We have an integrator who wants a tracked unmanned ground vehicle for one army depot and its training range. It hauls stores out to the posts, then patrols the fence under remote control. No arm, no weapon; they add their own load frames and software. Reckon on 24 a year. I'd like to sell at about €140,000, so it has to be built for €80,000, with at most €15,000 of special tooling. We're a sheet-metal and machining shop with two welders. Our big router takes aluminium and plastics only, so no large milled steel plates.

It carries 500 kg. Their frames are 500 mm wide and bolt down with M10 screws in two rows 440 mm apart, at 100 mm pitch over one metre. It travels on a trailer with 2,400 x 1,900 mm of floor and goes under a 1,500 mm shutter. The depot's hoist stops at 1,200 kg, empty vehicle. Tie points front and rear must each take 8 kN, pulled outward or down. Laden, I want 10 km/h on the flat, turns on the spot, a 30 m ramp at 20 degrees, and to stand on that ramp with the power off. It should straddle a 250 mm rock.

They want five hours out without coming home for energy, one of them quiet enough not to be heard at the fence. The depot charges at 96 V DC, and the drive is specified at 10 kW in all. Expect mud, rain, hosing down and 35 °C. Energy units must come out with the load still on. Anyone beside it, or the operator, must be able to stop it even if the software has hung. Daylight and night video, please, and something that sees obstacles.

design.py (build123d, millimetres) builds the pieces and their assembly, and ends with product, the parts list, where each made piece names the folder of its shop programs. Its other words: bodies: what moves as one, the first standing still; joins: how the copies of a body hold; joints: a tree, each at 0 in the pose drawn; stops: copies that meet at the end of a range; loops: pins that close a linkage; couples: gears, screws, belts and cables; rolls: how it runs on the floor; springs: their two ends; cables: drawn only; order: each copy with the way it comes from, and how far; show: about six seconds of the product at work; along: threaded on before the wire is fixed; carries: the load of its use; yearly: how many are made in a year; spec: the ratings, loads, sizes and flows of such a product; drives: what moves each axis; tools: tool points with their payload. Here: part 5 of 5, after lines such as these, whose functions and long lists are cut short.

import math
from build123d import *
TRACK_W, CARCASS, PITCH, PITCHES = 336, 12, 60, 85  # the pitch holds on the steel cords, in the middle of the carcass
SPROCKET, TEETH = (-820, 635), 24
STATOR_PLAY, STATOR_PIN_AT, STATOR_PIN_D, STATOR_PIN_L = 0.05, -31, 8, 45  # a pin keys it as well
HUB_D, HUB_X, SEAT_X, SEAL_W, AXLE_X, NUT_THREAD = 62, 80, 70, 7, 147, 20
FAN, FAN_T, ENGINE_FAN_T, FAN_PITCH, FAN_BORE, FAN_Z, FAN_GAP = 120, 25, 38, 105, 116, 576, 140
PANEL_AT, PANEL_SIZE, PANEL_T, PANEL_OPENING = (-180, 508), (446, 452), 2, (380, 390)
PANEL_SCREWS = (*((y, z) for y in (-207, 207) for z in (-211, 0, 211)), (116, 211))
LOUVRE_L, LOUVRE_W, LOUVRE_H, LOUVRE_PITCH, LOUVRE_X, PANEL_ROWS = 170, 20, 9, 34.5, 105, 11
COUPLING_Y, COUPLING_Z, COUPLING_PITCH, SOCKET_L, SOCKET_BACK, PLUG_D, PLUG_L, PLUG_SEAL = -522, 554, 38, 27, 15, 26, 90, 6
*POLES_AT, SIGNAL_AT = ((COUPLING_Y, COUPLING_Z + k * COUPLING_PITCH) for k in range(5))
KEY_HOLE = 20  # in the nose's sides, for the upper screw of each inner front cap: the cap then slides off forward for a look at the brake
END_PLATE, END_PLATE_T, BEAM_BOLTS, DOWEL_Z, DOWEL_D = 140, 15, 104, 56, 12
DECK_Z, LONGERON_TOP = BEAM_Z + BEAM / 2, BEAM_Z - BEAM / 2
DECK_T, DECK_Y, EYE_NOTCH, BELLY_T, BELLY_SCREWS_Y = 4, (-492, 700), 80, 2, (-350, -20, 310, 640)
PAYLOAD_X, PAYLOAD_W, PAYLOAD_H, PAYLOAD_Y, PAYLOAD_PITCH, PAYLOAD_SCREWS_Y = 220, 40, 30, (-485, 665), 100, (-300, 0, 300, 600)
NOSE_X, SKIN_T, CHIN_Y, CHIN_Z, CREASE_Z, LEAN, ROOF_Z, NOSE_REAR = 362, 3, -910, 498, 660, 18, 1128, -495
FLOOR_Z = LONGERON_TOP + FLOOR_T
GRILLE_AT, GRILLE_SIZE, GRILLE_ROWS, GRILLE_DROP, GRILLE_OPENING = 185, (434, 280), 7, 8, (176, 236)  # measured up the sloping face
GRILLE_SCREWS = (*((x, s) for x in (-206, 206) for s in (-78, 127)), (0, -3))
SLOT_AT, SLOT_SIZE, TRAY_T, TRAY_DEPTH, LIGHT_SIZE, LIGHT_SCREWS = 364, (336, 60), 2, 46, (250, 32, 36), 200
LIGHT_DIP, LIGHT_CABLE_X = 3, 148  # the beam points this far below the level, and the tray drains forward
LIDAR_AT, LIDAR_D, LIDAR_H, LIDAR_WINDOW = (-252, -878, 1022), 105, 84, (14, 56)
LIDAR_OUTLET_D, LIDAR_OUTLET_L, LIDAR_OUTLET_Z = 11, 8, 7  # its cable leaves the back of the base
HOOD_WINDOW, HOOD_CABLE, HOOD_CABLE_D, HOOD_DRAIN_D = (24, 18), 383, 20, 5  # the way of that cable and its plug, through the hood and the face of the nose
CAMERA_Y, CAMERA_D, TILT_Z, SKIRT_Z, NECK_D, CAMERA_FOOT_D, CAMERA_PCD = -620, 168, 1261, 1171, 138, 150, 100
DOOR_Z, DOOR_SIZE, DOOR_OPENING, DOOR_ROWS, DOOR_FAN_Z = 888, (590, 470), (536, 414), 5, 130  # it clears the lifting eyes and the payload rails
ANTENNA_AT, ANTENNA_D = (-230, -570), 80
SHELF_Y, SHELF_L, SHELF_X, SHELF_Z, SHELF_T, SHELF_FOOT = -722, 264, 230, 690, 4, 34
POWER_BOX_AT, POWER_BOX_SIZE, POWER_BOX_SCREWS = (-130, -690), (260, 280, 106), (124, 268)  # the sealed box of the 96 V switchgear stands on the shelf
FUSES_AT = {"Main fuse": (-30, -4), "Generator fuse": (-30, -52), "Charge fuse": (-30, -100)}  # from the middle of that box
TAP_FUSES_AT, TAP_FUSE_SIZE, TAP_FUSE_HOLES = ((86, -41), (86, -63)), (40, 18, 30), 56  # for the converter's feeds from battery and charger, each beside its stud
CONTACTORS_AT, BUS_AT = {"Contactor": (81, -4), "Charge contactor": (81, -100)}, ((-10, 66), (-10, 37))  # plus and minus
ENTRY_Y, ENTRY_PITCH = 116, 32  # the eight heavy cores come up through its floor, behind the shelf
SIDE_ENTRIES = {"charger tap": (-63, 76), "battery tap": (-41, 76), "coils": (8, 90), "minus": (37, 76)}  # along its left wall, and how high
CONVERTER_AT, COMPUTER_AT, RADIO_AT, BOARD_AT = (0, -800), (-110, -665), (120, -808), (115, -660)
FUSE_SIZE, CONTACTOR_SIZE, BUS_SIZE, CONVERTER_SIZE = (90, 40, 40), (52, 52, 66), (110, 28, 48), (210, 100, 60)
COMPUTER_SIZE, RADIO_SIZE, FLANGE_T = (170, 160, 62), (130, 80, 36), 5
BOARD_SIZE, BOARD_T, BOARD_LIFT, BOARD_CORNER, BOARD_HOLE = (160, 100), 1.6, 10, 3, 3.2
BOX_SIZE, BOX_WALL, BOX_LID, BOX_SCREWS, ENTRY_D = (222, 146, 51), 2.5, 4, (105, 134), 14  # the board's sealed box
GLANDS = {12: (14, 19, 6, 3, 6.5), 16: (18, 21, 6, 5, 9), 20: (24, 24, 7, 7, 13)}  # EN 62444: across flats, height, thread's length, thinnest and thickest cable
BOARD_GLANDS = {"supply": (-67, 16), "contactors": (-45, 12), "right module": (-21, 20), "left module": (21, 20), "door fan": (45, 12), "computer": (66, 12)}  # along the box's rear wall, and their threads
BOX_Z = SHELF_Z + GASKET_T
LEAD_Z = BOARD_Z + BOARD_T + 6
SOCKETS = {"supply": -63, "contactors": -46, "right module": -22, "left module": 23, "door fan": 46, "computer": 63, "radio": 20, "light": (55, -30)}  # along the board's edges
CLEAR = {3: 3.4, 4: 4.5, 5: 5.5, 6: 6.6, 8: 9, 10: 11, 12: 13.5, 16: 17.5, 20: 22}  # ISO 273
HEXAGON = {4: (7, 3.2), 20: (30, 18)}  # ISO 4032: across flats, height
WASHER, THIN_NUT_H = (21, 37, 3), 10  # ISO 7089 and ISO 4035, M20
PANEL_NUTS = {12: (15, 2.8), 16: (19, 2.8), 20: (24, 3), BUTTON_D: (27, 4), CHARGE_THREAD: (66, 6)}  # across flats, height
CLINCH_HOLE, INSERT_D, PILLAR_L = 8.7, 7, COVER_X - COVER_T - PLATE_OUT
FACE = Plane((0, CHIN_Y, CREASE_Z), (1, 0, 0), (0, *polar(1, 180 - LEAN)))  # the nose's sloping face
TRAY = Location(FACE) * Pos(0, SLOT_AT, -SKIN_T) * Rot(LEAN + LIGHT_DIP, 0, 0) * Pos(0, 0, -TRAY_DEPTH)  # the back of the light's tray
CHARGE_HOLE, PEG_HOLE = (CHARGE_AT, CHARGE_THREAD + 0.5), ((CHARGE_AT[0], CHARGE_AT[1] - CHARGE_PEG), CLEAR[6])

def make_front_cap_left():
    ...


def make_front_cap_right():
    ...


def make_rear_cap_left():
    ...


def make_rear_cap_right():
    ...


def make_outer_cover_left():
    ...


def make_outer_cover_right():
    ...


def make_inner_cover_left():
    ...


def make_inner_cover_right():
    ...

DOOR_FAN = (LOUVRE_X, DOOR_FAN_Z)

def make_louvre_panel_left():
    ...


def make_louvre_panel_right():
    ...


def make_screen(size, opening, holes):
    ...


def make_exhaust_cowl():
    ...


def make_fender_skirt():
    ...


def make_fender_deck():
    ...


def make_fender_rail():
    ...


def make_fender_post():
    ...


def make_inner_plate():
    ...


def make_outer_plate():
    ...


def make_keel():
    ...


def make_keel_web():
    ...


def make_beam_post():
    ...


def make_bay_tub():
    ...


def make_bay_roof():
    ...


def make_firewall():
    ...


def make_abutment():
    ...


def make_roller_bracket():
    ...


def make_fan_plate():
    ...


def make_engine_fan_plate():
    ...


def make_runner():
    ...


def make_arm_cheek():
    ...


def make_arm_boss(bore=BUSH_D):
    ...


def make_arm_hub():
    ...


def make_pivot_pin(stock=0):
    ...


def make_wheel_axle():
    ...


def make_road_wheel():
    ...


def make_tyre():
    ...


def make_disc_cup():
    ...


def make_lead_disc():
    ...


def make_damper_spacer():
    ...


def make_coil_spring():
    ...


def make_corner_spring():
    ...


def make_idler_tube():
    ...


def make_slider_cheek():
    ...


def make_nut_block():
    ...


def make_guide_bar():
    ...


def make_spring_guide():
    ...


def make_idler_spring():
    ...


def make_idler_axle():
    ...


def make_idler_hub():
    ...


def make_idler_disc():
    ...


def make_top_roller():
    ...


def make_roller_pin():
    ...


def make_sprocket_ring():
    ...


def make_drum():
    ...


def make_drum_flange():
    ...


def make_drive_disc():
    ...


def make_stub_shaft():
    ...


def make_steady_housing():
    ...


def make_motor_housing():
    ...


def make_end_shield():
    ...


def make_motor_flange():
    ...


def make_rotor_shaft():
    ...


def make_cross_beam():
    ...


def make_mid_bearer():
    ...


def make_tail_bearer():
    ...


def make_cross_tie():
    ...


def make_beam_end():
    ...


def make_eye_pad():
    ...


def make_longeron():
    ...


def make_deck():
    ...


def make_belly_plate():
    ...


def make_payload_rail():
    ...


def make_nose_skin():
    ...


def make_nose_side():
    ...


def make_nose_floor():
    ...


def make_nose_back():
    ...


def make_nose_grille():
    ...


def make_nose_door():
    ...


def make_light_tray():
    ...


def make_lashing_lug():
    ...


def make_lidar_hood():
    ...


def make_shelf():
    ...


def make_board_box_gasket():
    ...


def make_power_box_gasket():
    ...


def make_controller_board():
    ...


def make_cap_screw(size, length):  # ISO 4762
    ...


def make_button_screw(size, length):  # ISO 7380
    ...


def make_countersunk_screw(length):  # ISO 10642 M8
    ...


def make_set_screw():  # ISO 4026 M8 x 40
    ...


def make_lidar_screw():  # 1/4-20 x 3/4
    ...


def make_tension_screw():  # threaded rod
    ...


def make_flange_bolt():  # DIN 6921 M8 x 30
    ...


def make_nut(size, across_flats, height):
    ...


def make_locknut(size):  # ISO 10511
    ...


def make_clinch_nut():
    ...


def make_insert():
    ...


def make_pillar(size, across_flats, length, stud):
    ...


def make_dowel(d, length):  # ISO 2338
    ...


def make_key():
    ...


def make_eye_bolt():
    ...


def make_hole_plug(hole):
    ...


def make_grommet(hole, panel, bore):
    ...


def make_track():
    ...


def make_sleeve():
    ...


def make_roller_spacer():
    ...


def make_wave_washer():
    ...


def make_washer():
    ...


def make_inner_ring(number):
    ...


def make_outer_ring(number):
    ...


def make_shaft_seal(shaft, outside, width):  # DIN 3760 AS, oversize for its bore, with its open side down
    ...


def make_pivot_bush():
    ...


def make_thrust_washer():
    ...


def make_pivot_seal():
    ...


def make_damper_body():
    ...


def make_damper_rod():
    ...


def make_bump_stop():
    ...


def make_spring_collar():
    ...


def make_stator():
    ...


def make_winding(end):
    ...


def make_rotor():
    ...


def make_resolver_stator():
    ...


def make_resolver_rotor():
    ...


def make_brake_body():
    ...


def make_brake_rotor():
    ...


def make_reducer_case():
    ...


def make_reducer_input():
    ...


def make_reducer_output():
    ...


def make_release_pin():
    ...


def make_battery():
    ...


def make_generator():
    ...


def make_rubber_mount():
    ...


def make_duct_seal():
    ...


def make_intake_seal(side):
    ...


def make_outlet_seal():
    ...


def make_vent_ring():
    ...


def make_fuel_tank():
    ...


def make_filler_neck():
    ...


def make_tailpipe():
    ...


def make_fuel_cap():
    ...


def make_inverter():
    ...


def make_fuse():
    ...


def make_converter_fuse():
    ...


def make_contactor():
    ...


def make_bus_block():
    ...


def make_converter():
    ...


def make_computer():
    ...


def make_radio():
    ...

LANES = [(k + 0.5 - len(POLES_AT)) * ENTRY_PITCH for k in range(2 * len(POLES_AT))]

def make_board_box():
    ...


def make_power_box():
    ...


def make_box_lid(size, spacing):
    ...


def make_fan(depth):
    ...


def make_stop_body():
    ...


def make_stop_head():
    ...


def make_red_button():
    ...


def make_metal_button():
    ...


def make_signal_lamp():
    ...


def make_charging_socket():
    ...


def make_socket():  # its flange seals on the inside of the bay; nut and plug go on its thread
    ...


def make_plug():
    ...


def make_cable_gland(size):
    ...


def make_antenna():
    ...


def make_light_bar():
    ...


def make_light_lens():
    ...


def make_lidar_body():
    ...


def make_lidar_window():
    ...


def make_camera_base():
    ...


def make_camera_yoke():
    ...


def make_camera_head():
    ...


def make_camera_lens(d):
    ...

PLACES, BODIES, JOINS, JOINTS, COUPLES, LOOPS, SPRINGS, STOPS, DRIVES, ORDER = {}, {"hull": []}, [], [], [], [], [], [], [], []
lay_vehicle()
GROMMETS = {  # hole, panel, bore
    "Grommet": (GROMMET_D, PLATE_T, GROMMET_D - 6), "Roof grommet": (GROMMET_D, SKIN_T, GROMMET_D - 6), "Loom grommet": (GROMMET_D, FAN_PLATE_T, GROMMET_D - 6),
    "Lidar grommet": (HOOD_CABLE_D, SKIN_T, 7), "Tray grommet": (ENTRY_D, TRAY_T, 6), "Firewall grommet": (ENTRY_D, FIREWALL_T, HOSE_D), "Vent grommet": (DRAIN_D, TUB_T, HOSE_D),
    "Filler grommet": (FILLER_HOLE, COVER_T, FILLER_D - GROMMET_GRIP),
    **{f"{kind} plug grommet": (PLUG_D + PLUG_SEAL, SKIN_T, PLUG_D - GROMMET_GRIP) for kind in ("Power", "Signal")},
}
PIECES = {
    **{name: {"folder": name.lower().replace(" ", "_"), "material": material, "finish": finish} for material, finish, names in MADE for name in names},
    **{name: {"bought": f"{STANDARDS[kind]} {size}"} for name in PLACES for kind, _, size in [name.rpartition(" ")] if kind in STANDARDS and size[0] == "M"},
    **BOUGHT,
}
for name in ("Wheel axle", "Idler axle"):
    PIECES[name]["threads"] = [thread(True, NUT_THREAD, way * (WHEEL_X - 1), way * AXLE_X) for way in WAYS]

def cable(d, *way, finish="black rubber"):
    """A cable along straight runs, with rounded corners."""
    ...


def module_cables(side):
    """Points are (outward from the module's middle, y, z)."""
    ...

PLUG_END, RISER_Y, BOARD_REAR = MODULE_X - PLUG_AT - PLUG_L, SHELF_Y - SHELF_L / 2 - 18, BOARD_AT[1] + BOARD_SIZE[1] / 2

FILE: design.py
def power_cables():
    """The 96 V cores from the plugs and the converter to the switchgear, and its links. In its box, points are from the middle of the floor."""
    floor, inside = Vector(*POWER_BOX_AT, BOX_Z), lambda *way: [floor + p for p in way]
    (fuse_x, main), (_, generator), (_, charge) = FUSES_AT.values()
    (bus_x, plus), (_, minus), switch_x = *BUS_AT, CONTACTORS_AT["Contactor"][0]
    fuse, bus, switch, tap = (BOX_WALL + size[2] for size in (FUSE_SIZE, BUS_SIZE, CONTACTOR_SIZE, TAP_FUSE_SIZE))
    fuse_end, half, bus_ends, low, over = fuse_x + FUSE_SIZE[0] / 2, CONTACTOR_SIZE[0] / 2, (bus_x - BUS_SIZE[0] / 2, bus_x + BUS_SIZE[0] / 2), 38, 88
    onto = lambda x, y, z, height=over: ((x, y, height), (x, y, z))
    cores = (  # for each gland in the floor: the plug's side and pole, the core's diameter, and its way to its terminal
        (-1, 0, 11, ((bus_ends[0] - 25, plus, low), (bus_ends[0], plus, low))),
        (-1, 1, 11, onto(bus_ends[0] + 7, minus, bus)),
        (-1, 2, 11, onto(fuse_x - 8, main - 10, fuse)),
        (-1, 3, 11, onto(bus_x - 10, minus, bus)),
        (1, 3, 8, onto(fuse_x, charge, fuse, over + 11)),
        (1, 2, 11, onto(fuse_x - 10, generator, fuse)),
        (1, 1, 11, onto(bus_ends[1] - 7, minus, bus)),
        (1, 0, 11, ((bus_ends[1] + 25, plus + 7, low), (bus_ends[1], plus + 7, low))),
    )
    cables = []
    for lane, (side, pole, d, way) in zip(LANES, cores):
        x, z = floor.X + lane, POLES_AT[pole][1]
        turn_off, foot = x + side * (40, 40, 60, 44)[pole], min(z + 40, BOX_Z - GLANDS[20][1] - 3 * d) if pole < 3 else POLES_AT[1][1]
        dip = [(turn_off, COUPLING_Y, foot)] if pole == 3 else []  # the top core hangs in a loop under its gland
        cables.append((d, (side * PLUG_END, COUPLING_Y, z), (turn_off, COUPLING_Y, z), *dip, (x, floor.Y + ENTRY_Y, foot), *inside((lane, ENTRY_Y, way[0][2]), *way)))
    (tap_x, battery_y), (_, charger_y) = TAP_FUSES_AT
    terminals = {"charger tap": onto(tap_x + 12, charger_y, tap, 76), "battery tap": onto(tap_x + 12, battery_y, tap, 76), "minus": ((switch_x, minus, 76), (bus_ends[1] + 20, minus, 44), (bus_ends[1], minus, 44))}
    for k, (name, way) in enumerate(terminals.items()):
        x, (y, z), level = 36 + 8 * k, SIDE_ENTRIES[name], FLOOR_Z + CONVERTER_SIZE[2] / 2
        cables.append((5, (x, CONVERTER_AT[1] - CONVERTER_SIZE[1] / 2, level), (x, RISER_Y + 5, level), (x, RISER_Y + 5, floor.Z + z), *inside((x - floor.X, y, z), *way)))
    x, (y, z) = BOARD_AT[0] + BOARD_GLANDS["contactors"][0], SIDE_ENTRIES["coils"]
    cables.append((6, (x, BOARD_REAR, LEAD_Z), (x, BOARD_REAR + 62, LEAD_Z), (x, BOARD_REAR + 62, floor.Z + z), *inside((x - floor.X, y, z), *onto(switch_x + 16, y, switch, z))))
    links = (
        (11, (fuse_end, main, 25), (switch_x - half, main, 25)),
        (11, (fuse_end, generator + 13, 25), (fuse_end + 11, generator + 13, 25), (switch_x - half - 11, main - 19, 25), (switch_x - half, main - 19, 25)),
        (8, (fuse_end, charge, 25), (switch_x - half, charge, 25)),
        (8, (switch_x - 20, charge + half, 25), (switch_x - 20, main - half, 25)),
        (11, (switch_x, main + half, 22), (switch_x, plus - 6, 22), (bus_ends[1], plus - 6, 22)),
        (4, (switch_x - 20, charge + half, 50), (switch_x - 20, main - half, 50)),
        (3, (switch_x - 6, main - half, 48), *onto(switch_x - 6, battery_y, tap, 48)),
        (3, (switch_x - 6, charge + half, 48), *onto(switch_x - 6, charger_y, tap, 48)),
    )
    return [cable(*core, finish="orange rubber") for core in (*cables, *((d, *inside(*way)) for d, *way in links))]

def nose_cables():
    (cy, cz), bend, in_tray = SIGNAL_AT, BOARD_REAR + 62, lambda *at: (TRAY * Pos(*at)).position
    supply, _, right, left, fan, computer = (BOARD_AT[0] + x for x, _ in BOARD_GLANDS.values())
    light, ports, radio = Vector(BOARD_AT) + SOCKETS["light"], COMPUTER_AT[0] + COMPUTER_SIZE[0] / 2, BOARD_AT[0] + SOCKETS["radio"]
    ethernet = lambda x, y: ((ports, y, 585), (x, y, 585), (x, y, 636), (x, RISER_Y, 636))
    outlet, in_face = Vector(LIDAR_AT) + (0, LIDAR_D / 2 + LIDAR_OUTLET_L, LIDAR_OUTLET_Z), lambda z: FACE.from_local_coords((LIDAR_AT[0], HOOD_CABLE, z))
    return [
        cable(9, (supply, CONVERTER_AT[1] + CONVERTER_SIZE[1] / 2, 570), (supply, bend + 10, 570), (supply, bend + 10, LEAD_Z), (supply, BOARD_REAR, LEAD_Z)),
        *(cable(d, (side * PLUG_END, cy, cz), (x, cy, LEAD_Z), (x, BOARD_REAR, LEAD_Z)) for side, x, d in ((1, left, 12.5), (-1, right, 10))),  # of 20 and of 12 cores
        cable(6, (computer, BOARD_REAR, LEAD_Z), (computer, bend, LEAD_Z), (computer, bend, 650), (computer, -660, 650), (computer, -660, 585), (ports, -660, 585)),
        cable(6, (radio, RADIO_AT[1] + RADIO_SIZE[1] / 2, LEAD_Z), (radio, BOARD_REAR - BOARD_SIZE[1], LEAD_Z)),
        cable(5, (*RADIO_AT, SHELF_Z + RADIO_SIZE[2]), (*RADIO_AT, 800), (*ANTENNA_AT, 1040), (*ANTENNA_AT, ROOF_Z - 16)),
        cable(7, *ethernet(8, -732), (8, RISER_Y, 740), (8, -800, 850), in_face(-70), in_face(-8), (outlet.X, in_face(14).Y, outlet.Z), outlet),
        cable(8, *ethernet(22, -720), (22, RISER_Y, 740), (22, -780, 880), (0, CAMERA_Y, 1020), (0, CAMERA_Y, ROOF_Z + 14)),
        cable(6, *ethernet(70, -708), (70, RISER_Y, LEAD_Z), (70, RADIO_AT[1] - RADIO_SIZE[1] / 2, LEAD_Z)),
        cable(6, (light.X, light.Y, LEAD_Z + 4), (light.X, light.Y, LEAD_Z + 18), (266, light.Y, LEAD_Z + 18), (266, light.Y, 850), in_tray(LIGHT_CABLE_X, 0, -24), in_tray(LIGHT_CABLE_X, 0, 24),
              in_tray(LIGHT_SIZE[0] / 2, 0, 24)),
        cable(6, (fan, BOARD_REAR, LEAD_Z), (fan, bend, LEAD_Z), (fan, bend, 790), (-DOOR_FAN[0], NOSE_REAR - 14, 880), (-DOOR_FAN[0], NOSE_REAR - 14, DOOR_Z + DOOR_FAN[1] - FAN / 2)),
    ]


def placed(name, piece):
    return [at * piece for at in PLACES[name]]


if __name__ == "__main__":
    assembly = Compound(children=[
        *placed("Longeron", make_longeron()),  # Longeron
        *placed("Cross beam", make_cross_beam()),  # Cross beam
        *placed("Eye pad", make_eye_pad()),  # Eye pad
        *placed("Beam end", make_beam_end()),  # Beam end
        *placed("Mid bearer", make_mid_bearer()),  # Mid bearer
        *placed("Tail bearer", make_tail_bearer()),  # Tail bearer
        *placed("Cross tie", make_cross_tie()),  # Cross tie
        *placed("Lashing lug", make_lashing_lug()),  # Lashing lug
        *placed("Belly plate", make_belly_plate()),  # Belly plate
        *placed("Bay tub", make_bay_tub()),  # Bay tub
        *placed("Keel", make_keel()),  # Keel
        *placed("Firewall", make_firewall()),  # Firewall
        *placed("Abutment", make_abutment()),  # Abutment
        *placed("Bay roof", make_bay_roof()),  # Bay roof
        *placed("Keel web", make_keel_web()),  # Keel web
        *placed("Beam post", make_beam_post()),  # Beam post
        *placed("Inner plate", make_inner_plate()),  # Inner plate
        *placed("Outer plate", make_outer_plate()),  # Outer plate
        *placed("Roller bracket", make_roller_bracket()),  # Roller bracket
        *placed("Damper body", make_damper_body()),  # Damper body
        *placed("Damper rod", make_damper_rod()),  # Damper rod
        *placed("Bump stop", make_bump_stop()),  # Bump stop
        *placed("Corner spring", make_corner_spring()),  # Corner spring
        *placed("Spring collar", make_spring_collar()),  # Spring collar
        *placed("Damper spacer", make_damper_spacer()),  # Damper spacer
        *placed("Arm cheek", make_arm_cheek()),  # Arm cheek
        *placed("Arm boss", make_arm_boss()),  # Arm boss
        *placed("Arm hub", make_arm_hub()),  # Arm hub
        *placed("Pivot bush", make_pivot_bush()),  # Pivot bush
        *placed("Pivot seal", make_pivot_seal()),  # Pivot seal
        *placed("Thrust washer", make_thrust_washer()),  # Thrust washer
        *placed("Wheel axle", make_wheel_axle()),  # Wheel axle
        *placed("Bearing 6205 inner ring", make_inner_ring(6205)),  # Bearing 6205 inner ring
        *placed("Bearing 6205 outer ring", make_outer_ring(6205)),  # Bearing 6205 outer ring
        *placed("Wheel seal", make_shaft_seal(35, 52, SEAL_W)),  # Wheel seal
        *placed("Pivot pin", make_pivot_pin()),  # Pivot pin
        *placed("Road wheel", make_road_wheel()),  # Road wheel
        *placed("Tyre", make_tyre()),  # Tyre
        *placed("Disc cup", make_disc_cup()),  # Disc cup
        *placed("Lead disc", make_lead_disc()),  # Lead disc
        *placed("Coil spring", make_coil_spring()),  # Coil spring
        *placed("Motor housing", make_motor_housing()),  # Motor housing
        *placed("Stator", make_stator()),  # Stator
        *placed("Inner winding", make_winding(-1)),  # Inner winding
        *placed("Outer winding", make_winding(1)),  # Outer winding
        *placed("End shield", make_end_shield()),  # End shield
        *placed("Bearing 6206 inner ring", make_inner_ring(6206)),  # Bearing 6206 inner ring
        *placed("Bearing 6206 outer ring", make_outer_ring(6206)),  # Bearing 6206 outer ring
        *placed("Resolver stator", make_resolver_stator()),  # Resolver stator
        *placed("Rotor shaft", make_rotor_shaft()),  # Rotor shaft
        *placed("Rotor", make_rotor()),  # Rotor
        *placed("Resolver rotor", make_resolver_rotor()),  # Resolver rotor
        *placed("Wave washer", make_wave_washer()),  # Wave washer
        *placed("Motor flange", make_motor_flange()),  # Motor flange
        *placed("Key", make_key()),  # Key
        *placed("Reducer case", make_reducer_case()),  # Reducer case
        *placed("Reducer input", make_reducer_input()),  # Reducer input
        *placed("Reducer output", make_reducer_output()),  # Reducer output
        *placed("Release pin", make_release_pin()),  # Release pin
        *placed("Drum", make_drum()),  # Drum
        *placed("Drum flange", make_drum_flange()),  # Drum flange
        *placed("Sprocket ring", make_sprocket_ring()),  # Sprocket ring
        *placed("Sleeve", make_sleeve()),  # Sleeve
        *placed("Drive disc", make_drive_disc()),  # Drive disc
        *placed("Stub shaft", make_stub_shaft()),  # Stub shaft
        *placed("Bearing 6207 inner ring", make_inner_ring(6207)),  # Bearing 6207 inner ring
        *placed("Bearing 6207 outer ring", make_outer_ring(6207)),  # Bearing 6207 outer ring
        *placed("Brake body", make_brake_body()),  # Brake body
        *placed("Brake rotor", make_brake_rotor()),  # Brake rotor
        *placed("Steady housing", make_steady_housing()),  # Steady housing
        *placed("Idler spring", make_idler_spring()),  # Idler spring
        *placed("Spring guide", make_spring_guide()),  # Spring guide
        *placed("Idler tube", make_idler_tube()),  # Idler tube
        *placed("Slider cheek", make_slider_cheek()),  # Slider cheek
        *placed("Nut block", make_nut_block()),  # Nut block
        *placed("Guide bar", make_guide_bar()),  # Guide bar
        *placed("Idler axle", make_idler_axle()),  # Idler axle
        *placed("Idler seal", make_shaft_seal(50, 72, SEAL_W + 1)),  # Idler seal
        *placed("Idler hub", make_idler_hub()),  # Idler hub
        *placed("Idler disc", make_idler_disc()),  # Idler disc
        *placed("Top roller", make_top_roller()),  # Top roller
        *placed("Roller pin", make_roller_pin()),  # Roller pin
        *placed("Bearing 6202 inner ring", make_inner_ring(6202)),  # Bearing 6202 inner ring
        *placed("Bearing 6202 outer ring", make_outer_ring(6202)),  # Bearing 6202 outer ring
        *placed("Roller spacer", make_roller_spacer()),  # Roller spacer
        *placed("Track", make_track()),  # Track
        *placed("Fender post", make_fender_post()),  # Fender post
        *placed("Fender deck", make_fender_deck()),  # Fender deck
        *placed("Fender rail", make_fender_rail()),  # Fender rail
        *placed("Fender skirt", make_fender_skirt()),  # Fender skirt
        *placed("Grommet", make_grommet(*GROMMETS["Grommet"])),  # Grommet
        *placed("Firewall grommet", make_grommet(*GROMMETS["Firewall grommet"])),  # Firewall grommet
        *placed("Vent grommet", make_grommet(*GROMMETS["Vent grommet"])),  # Vent grommet
        *placed("Filler grommet", make_grommet(*GROMMETS["Filler grommet"])),  # Filler grommet
        *placed("Loom grommet", make_grommet(*GROMMETS["Loom grommet"])),  # Loom grommet
        *placed("Power socket", make_socket()),  # Power socket
        *placed("Signal socket", make_socket()),  # Signal socket
        *placed("Front cap right", make_front_cap_right()),  # Front cap right
        *placed("Inner cover right", make_inner_cover_right()),  # Inner cover right
        *placed("Rear cap right", make_rear_cap_right()),  # Rear cap right
        *placed("Small hole plug", make_hole_plug(CLEAR[6])),  # Small hole plug
        *placed("Inverter", make_inverter()),  # Inverter
        *placed("Fuel tank", make_fuel_tank()),  # Fuel tank
        *placed("Generator", make_generator()),  # Generator
        *placed("Runner", make_runner()),  # Runner
        *placed("Rubber mount", make_rubber_mount()),  # Rubber mount
        *placed("Duct seal", make_duct_seal()),  # Duct seal
        *placed("Tailpipe", make_tailpipe()),  # Tailpipe
        *placed("Filler neck", make_filler_neck()),  # Filler neck
        *placed("Fuel cap", make_fuel_cap()),  # Fuel cap
        *placed("Fan plate", make_fan_plate()),  # Fan plate
        *placed("Engine fan plate", make_engine_fan_plate()),  # Engine fan plate
        *placed("Intake seal left", make_intake_seal(1)),  # Intake seal left
        *placed("Intake seal right", make_intake_seal(-1)),  # Intake seal right
        *placed("Outlet seal", make_outlet_seal()),  # Outlet seal
        *placed("Intake screen", make_screen(PANEL_SIZE, PANEL_OPENING, PANEL_SCREWS)),  # Intake screen
        *placed("Grille screen", make_screen(GRILLE_SIZE, (2 * LOUVRE_X + GRILLE_OPENING[0], GRILLE_OPENING[1]), GRILLE_SCREWS)),  # Grille screen
        *placed("Vent ring", make_vent_ring()),  # Vent ring
        *placed("Fan", make_fan(FAN_T)),  # Fan
        *placed("Engine fan", make_fan(ENGINE_FAN_T)),  # Engine fan
        *placed("Drive fan", make_fan(ENGINE_FAN_T)),  # Drive fan
        *placed("Front cap left", make_front_cap_left()),  # Front cap left
        *placed("Outer cover left", make_outer_cover_left()),  # Outer cover left
        *placed("Rear cap left", make_rear_cap_left()),  # Rear cap left
        *placed("Exhaust cowl", make_exhaust_cowl()),  # Exhaust cowl
        *placed("Stop button", make_stop_body()),  # Stop button
        *placed("Stop button head", make_stop_head()),  # Stop button head
        *placed("Red button", make_red_button()),  # Red button
        *placed("Metal button", make_metal_button()),  # Metal button
        *placed("Red lamp", make_signal_lamp()),  # Red lamp
        *placed("Green lamp", make_signal_lamp()),  # Green lamp
        *placed("Charging socket", make_charging_socket()),  # Charging socket
        *placed("Louvre panel left", make_louvre_panel_left()),  # Louvre panel left
        *placed("Inner cover left", make_inner_cover_left()),  # Inner cover left
        *placed("Large hole plug", make_hole_plug(CHARGE_HOLE[1])),  # Large hole plug
        *placed("Battery", make_battery()),  # Battery
        *placed("Outer cover right", make_outer_cover_right()),  # Outer cover right
        *placed("Louvre panel right", make_louvre_panel_right()),  # Louvre panel right
        *placed("Nose skin", make_nose_skin()),  # Nose skin
        *placed("Nose floor", make_nose_floor()),  # Nose floor
        *placed("Light tray", make_light_tray()),  # Light tray
        *placed("Nose back", make_nose_back()),  # Nose back
        *placed("Nose side", make_nose_side()),  # Nose side
        *placed("Power plug grommet", make_grommet(*GROMMETS["Power plug grommet"])),  # Power plug grommet
        *placed("Signal plug grommet", make_grommet(*GROMMETS["Signal plug grommet"])),  # Signal plug grommet
        *placed("Key hole plug", make_hole_plug(KEY_HOLE)),  # Key hole plug
        *placed("Lashing eye", make_eye_bolt()),  # Lashing eye
        *placed("Converter", make_converter()),  # Converter
        *placed("Generator fuse", make_fuse()),  # Generator fuse
        *placed("Main fuse", make_fuse()),  # Main fuse
        *placed("Charge fuse", make_fuse()),  # Charge fuse
        *placed("Converter fuse", make_converter_fuse()),  # Converter fuse
        *placed("Contactor", make_contactor()),  # Contactor
        *placed("Charge contactor", make_contactor()),  # Charge contactor
        *placed("Bus block", make_bus_block()),  # Bus block
        *placed("Shelf", make_shelf()),  # Shelf
        *placed("Computer", make_computer()),  # Computer
        *placed("Radio", make_radio()),  # Radio
        *placed("Board box", make_board_box()),  # Board box
        *placed("Power box", make_power_box()),  # Power box
        *placed("Board box gasket", make_board_box_gasket()),  # Board box gasket
        *placed("Power box gasket", make_power_box_gasket()),  # Power box gasket
        *placed("Cable gland M12", make_cable_gland(12)),  # Cable gland M12
        *placed("Cable gland M16", make_cable_gland(16)),  # Cable gland M16
        *placed("Cable gland M20", make_cable_gland(20)),  # Cable gland M20
        *placed("Controller board", make_controller_board()),  # Controller board
        *placed("Box lid", make_box_lid(BOX_SIZE, BOX_SCREWS)),  # Box lid
        *placed("Power box lid", make_box_lid(POWER_BOX_SIZE, POWER_BOX_SCREWS)),  # Power box lid
        *placed("Roof grommet", make_grommet(*GROMMETS["Roof grommet"])),  # Roof grommet
        *placed("Lidar grommet", make_grommet(*GROMMETS["Lidar grommet"])),  # Lidar grommet
        *placed("Tray grommet", make_grommet(*GROMMETS["Tray grommet"])),  # Tray grommet
        *placed("Light bar", make_light_bar()),  # Light bar
        *placed("Light lens", make_light_lens()),  # Light lens
        *placed("Lidar hood", make_lidar_hood()),  # Lidar hood
        *placed("Lidar", make_lidar_body()),  # Lidar
        *placed("Lidar window", make_lidar_window()),  # Lidar window
        *placed("Camera base", make_camera_base()),  # Camera base
        *placed("Camera yoke", make_camera_yoke()),  # Camera yoke
        *placed("Camera head", make_camera_head()),  # Camera head
        *placed("Camera lens 54", make_camera_lens(54)),  # Camera lens 54
        *placed("Camera lens 22", make_camera_lens(22)),  # Camera lens 22
        *placed("Camera lens 13", make_camera_lens(13)),  # Camera lens 13
        *placed("Antenna", make_antenna()),  # Antenna
        *placed("Nose grille", make_nose_grille()),  # Nose grille
        *placed("Power plug", make_plug()),  # Power plug
        *placed("Signal plug", make_plug()),  # Signal plug
        *placed("Deck", make_deck()),  # Deck
        *placed("Nose door", make_nose_door()),  # Nose door
        *placed("Payload rail", make_payload_rail()),  # Payload rail
        *placed("Lifting eye", make_eye_bolt()),  # Lifting eye
        *placed("Board pillar", make_pillar(3, 5.5, BOARD_LIFT, 8)),  # Board pillar
        *placed("Button screw M5x8", make_button_screw(5, 8)),  # Button screw M5x8
        *placed("Button screw M6x10", make_button_screw(6, 10)),  # Button screw M6x10
        *placed("Button screw M6x12", make_button_screw(6, 12)),  # Button screw M6x12
        *placed("Cap screw M3x6", make_cap_screw(3, 6)),  # Cap screw M3x6
        *placed("Cap screw M4x10", make_cap_screw(4, 10)),  # Cap screw M4x10
        *placed("Cap screw M4x35", make_cap_screw(4, 35)),  # Cap screw M4x35
        *placed("Cap screw M4x45", make_cap_screw(4, 45)),  # Cap screw M4x45
        *placed("Cap screw M4x50", make_cap_screw(4, 50)),  # Cap screw M4x50
        *placed("Cap screw M5x10", make_cap_screw(5, 10)),  # Cap screw M5x10
        *placed("Cap screw M5x12", make_cap_screw(5, 12)),  # Cap screw M5x12
        *placed("Cap screw M5x16", make_cap_screw(5, 16)),  # Cap screw M5x16
        *placed("Cap screw M6x10", make_cap_screw(6, 10)),  # Cap screw M6x10
        *placed("Cap screw M6x12", make_cap_screw(6, 12)),  # Cap screw M6x12
        *placed("Cap screw M6x16", make_cap_screw(6, 16)),  # Cap screw M6x16
        *placed("Cap screw M6x25", make_cap_screw(6, 25)),  # Cap screw M6x25
        *placed("Cap screw M6x65", make_cap_screw(6, 65)),  # Cap screw M6x65
        *placed("Cap screw M8x12", make_cap_screw(8, 12)),  # Cap screw M8x12
        *placed("Cap screw M8x16", make_cap_screw(8, 16)),  # Cap screw M8x16
        *placed("Cap screw M8x20", make_cap_screw(8, 20)),  # Cap screw M8x20
        *placed("Cap screw M8x40", make_cap_screw(8, 40)),  # Cap screw M8x40
        *placed("Cap screw M8x50", make_cap_screw(8, 50)),  # Cap screw M8x50
        *placed("Cap screw M10x50", make_cap_screw(10, 50)),  # Cap screw M10x50
        *placed("Cap screw M12x20", make_cap_screw(12, 20)),  # Cap screw M12x20
        *placed("Cap screw M12x25", make_cap_screw(12, 25)),  # Cap screw M12x25
        *placed("Cap screw M12x35", make_cap_screw(12, 35)),  # Cap screw M12x35
        *placed("Cap screw M12x60", make_cap_screw(12, 60)),  # Cap screw M12x60
        *placed("Cap screw M16x65", make_cap_screw(16, 65)),  # Cap screw M16x65
        *placed("Cap screw M16x150", make_cap_screw(16, 150)),  # Cap screw M16x150
        *placed("Clinch nut M6", make_clinch_nut()),  # Clinch nut M6
        *placed("Countersunk screw M8x12", make_countersunk_screw(12)),  # Countersunk screw M8x12
        *placed("Countersunk screw M8x20", make_countersunk_screw(20)),  # Countersunk screw M8x20
        *placed("Countersunk screw M8x45", make_countersunk_screw(45)),  # Countersunk screw M8x45
        *placed("Cover pillar", make_pillar(6, 10, PILLAR_L, 10)),  # Cover pillar
        *placed("Dowel", make_dowel(DOWEL_D, 20)),  # Dowel
        *placed("Stator pin", make_dowel(STATOR_PIN_D, STATOR_PIN_L)),  # Stator pin
        *placed("Flange bolt M8x30", make_flange_bolt()),  # Flange bolt M8x30
        *placed("Insert M6", make_insert()),  # Insert M6
        *placed("Lidar screw", make_lidar_screw()),  # Lidar screw
        *placed("Locknut M4", make_locknut(4)),  # Locknut M4
        *placed("Locknut M16", make_nut(16, 24, 16)),  # Locknut M16
        *placed("Locknut M20", make_locknut(20)),  # Locknut M20
        *placed("Nut M20", make_nut(20, *HEXAGON[20])),  # Nut M20
        *placed("Panel nut M12", make_nut(12, *PANEL_NUTS[12])),  # Panel nut M12
        *placed("Panel nut M16", make_nut(16, *PANEL_NUTS[16])),  # Panel nut M16
        *placed("Panel nut M20", make_nut(20, *PANEL_NUTS[20])),  # Panel nut M20
        *placed("Panel nut M22", make_nut(22, *PANEL_NUTS[22])),  # Panel nut M22
        *placed("Panel nut M60", make_nut(60, *PANEL_NUTS[60])),  # Panel nut M60
        *placed("Set screw M8x40", make_set_screw()),  # Set screw M8x40
        *placed("Tension screw", make_tension_screw()),  # Tension screw
        *placed("Thin nut M20", make_nut(20, 30, THIN_NUT_H)),  # Thin nut M20
        *placed("Washer M20", make_washer()),  # Washer M20
    ])

TURN = 360 / (TEETH * PITCH)  # degrees of a sprocket for a millimetre of way
product = {
    "name": "Tracked unmanned ground vehicle",
    "yearly": 24,
    "pieces": PIECES,
    "bodies": {**BODIES, "hull": ["Cross beam-1"]},
    "joins": JOINS,
    "joints": JOINTS,
    "stops": STOPS,
    "loops": LOOPS,
    "couples": COUPLES,
    "springs": SPRINGS,
    "drives": DRIVES,
    "rolls": {"along": [0, -1, 0], "wheels": []},
    "tools": [{"on": "Deck-1", "at": [0, 100, DECK_Z + DECK_T + PAYLOAD_H], "payload_kg": 500}],
    "carries": [{"on": ["Payload rail-1", "Payload rail-2"], "newtons": 4900}],
    # 96 V, isolated from the hull and watched by the battery's insulation monitor, 105 A continuous; the inverters limit it to 150 A. All its switchgear lies in the sealed box on the nose's shelf.
    #   Each module has four single-pole couplings, with one core on each. From below, on the right: the inverter's plus and minus, the battery's plus and minus;
    #   on the left: the inverter's plus, the minus that inverter, generator and charger share from the inverter's stud, the generator's plus, the charger's plus.
    #   The battery comes by the main fuse to the contactor's first stud. The generator comes to the same stud by its 80 A fuse, and the charging socket by a 10 mm2 core, its 50 A fuse
    #   and the charge contactor, which closes only while a charger's pilot is seen: the socket is dead without one, and with one the drives stay off.
    #   Only the inverters lie behind the contactor: each takes two 25 mm2 cores from the blocks, and feeds its motor (80 A, 160 A for seconds) by three 10 mm2 cores; resolver and thermistor come back by the 3 mm cable.
    #   The converter has two feeds of 2.5 mm2, each with a 10 A fuse at its tap and a blocking diode at its input: from the first stud, and from the charger's side of the charge contactor.
    # A latching button on the left cover wakes the battery, through the signal plugs and the board. If the battery has shut itself off, a charger powers converter and board by itself, the board closes
    #   the charge contactor, and the battery wakes. Covers and cases are bonded by their screws, generator and charging socket by a core of their cables.
    # 24 V, 20 A, from the converter to the controller board, whose branches have fuses of their own: SAFE (5 A) for each brake (1.7 A, Q1 and Q2) and the contactor's coil (Q3); the engine's four fans (5 A, Q8);
    #   AUX (3 A) for the charge contactor's coil (Q9), so that a stop doesn't end the charging, both drives' fans, the battery's fans (Q4), door fan, lamps (Q6, Q7) and buttons; the light bar (3 A, Q5);
    #   the radio (2 A); and the computer (5 A), which powers the lidar and the camera's pan and tilt servos through their Ethernet cables. The signal plugs' pins and 0.75 mm2 cores bear 7.5 A.
    # 5 V is made on the board (1 A fuse). CAN joins board, computer, inverters, battery and generator; the other push buttons and the charger's pilot are inputs of the board.
    # The stop has two channels: one contact of each stop button and of the radio stop lies in the plus of relay K1, the other in the minus of K2. Both relays are force-guided, the board reads them back,
    #   and their contacts in series feed SAFE, which also enables the inverters and the engine's ignition. So a stop cuts the drives and the engine and sets the brakes without software; the coils
    #   empty quickly into an 18 V clamp, and the stop stays latched until the upper red button is pressed.
    # The cables are tied down every 150 mm, and end in plugs at the units and at the controls of the covers; ties and these plugs are left out
    "cables": [*module_cables(1), *module_cables(-1), *power_cables(), *nose_cables()],
    "order": ORDER,
    "show": [
        {"move": {"roll": 900, "left sprocket": round(900 * TURN), "right sprocket": round(900 * TURN)}, "seconds": 2},
        {"move": {"camera pan": 70, "camera tilt": 45}, "seconds": 1.2},
        {"move": {"camera pan": -70, "camera tilt": -20}, "seconds": 1.6},
        {"move": {"roll": 0, "left sprocket": 0, "right sprocket": 0, "camera pan": 0, "camera tilt": 0}, "seconds": 2},
    ],
    "spec": {"grams": 900000, "volts": 96, "watts": 10000},
}
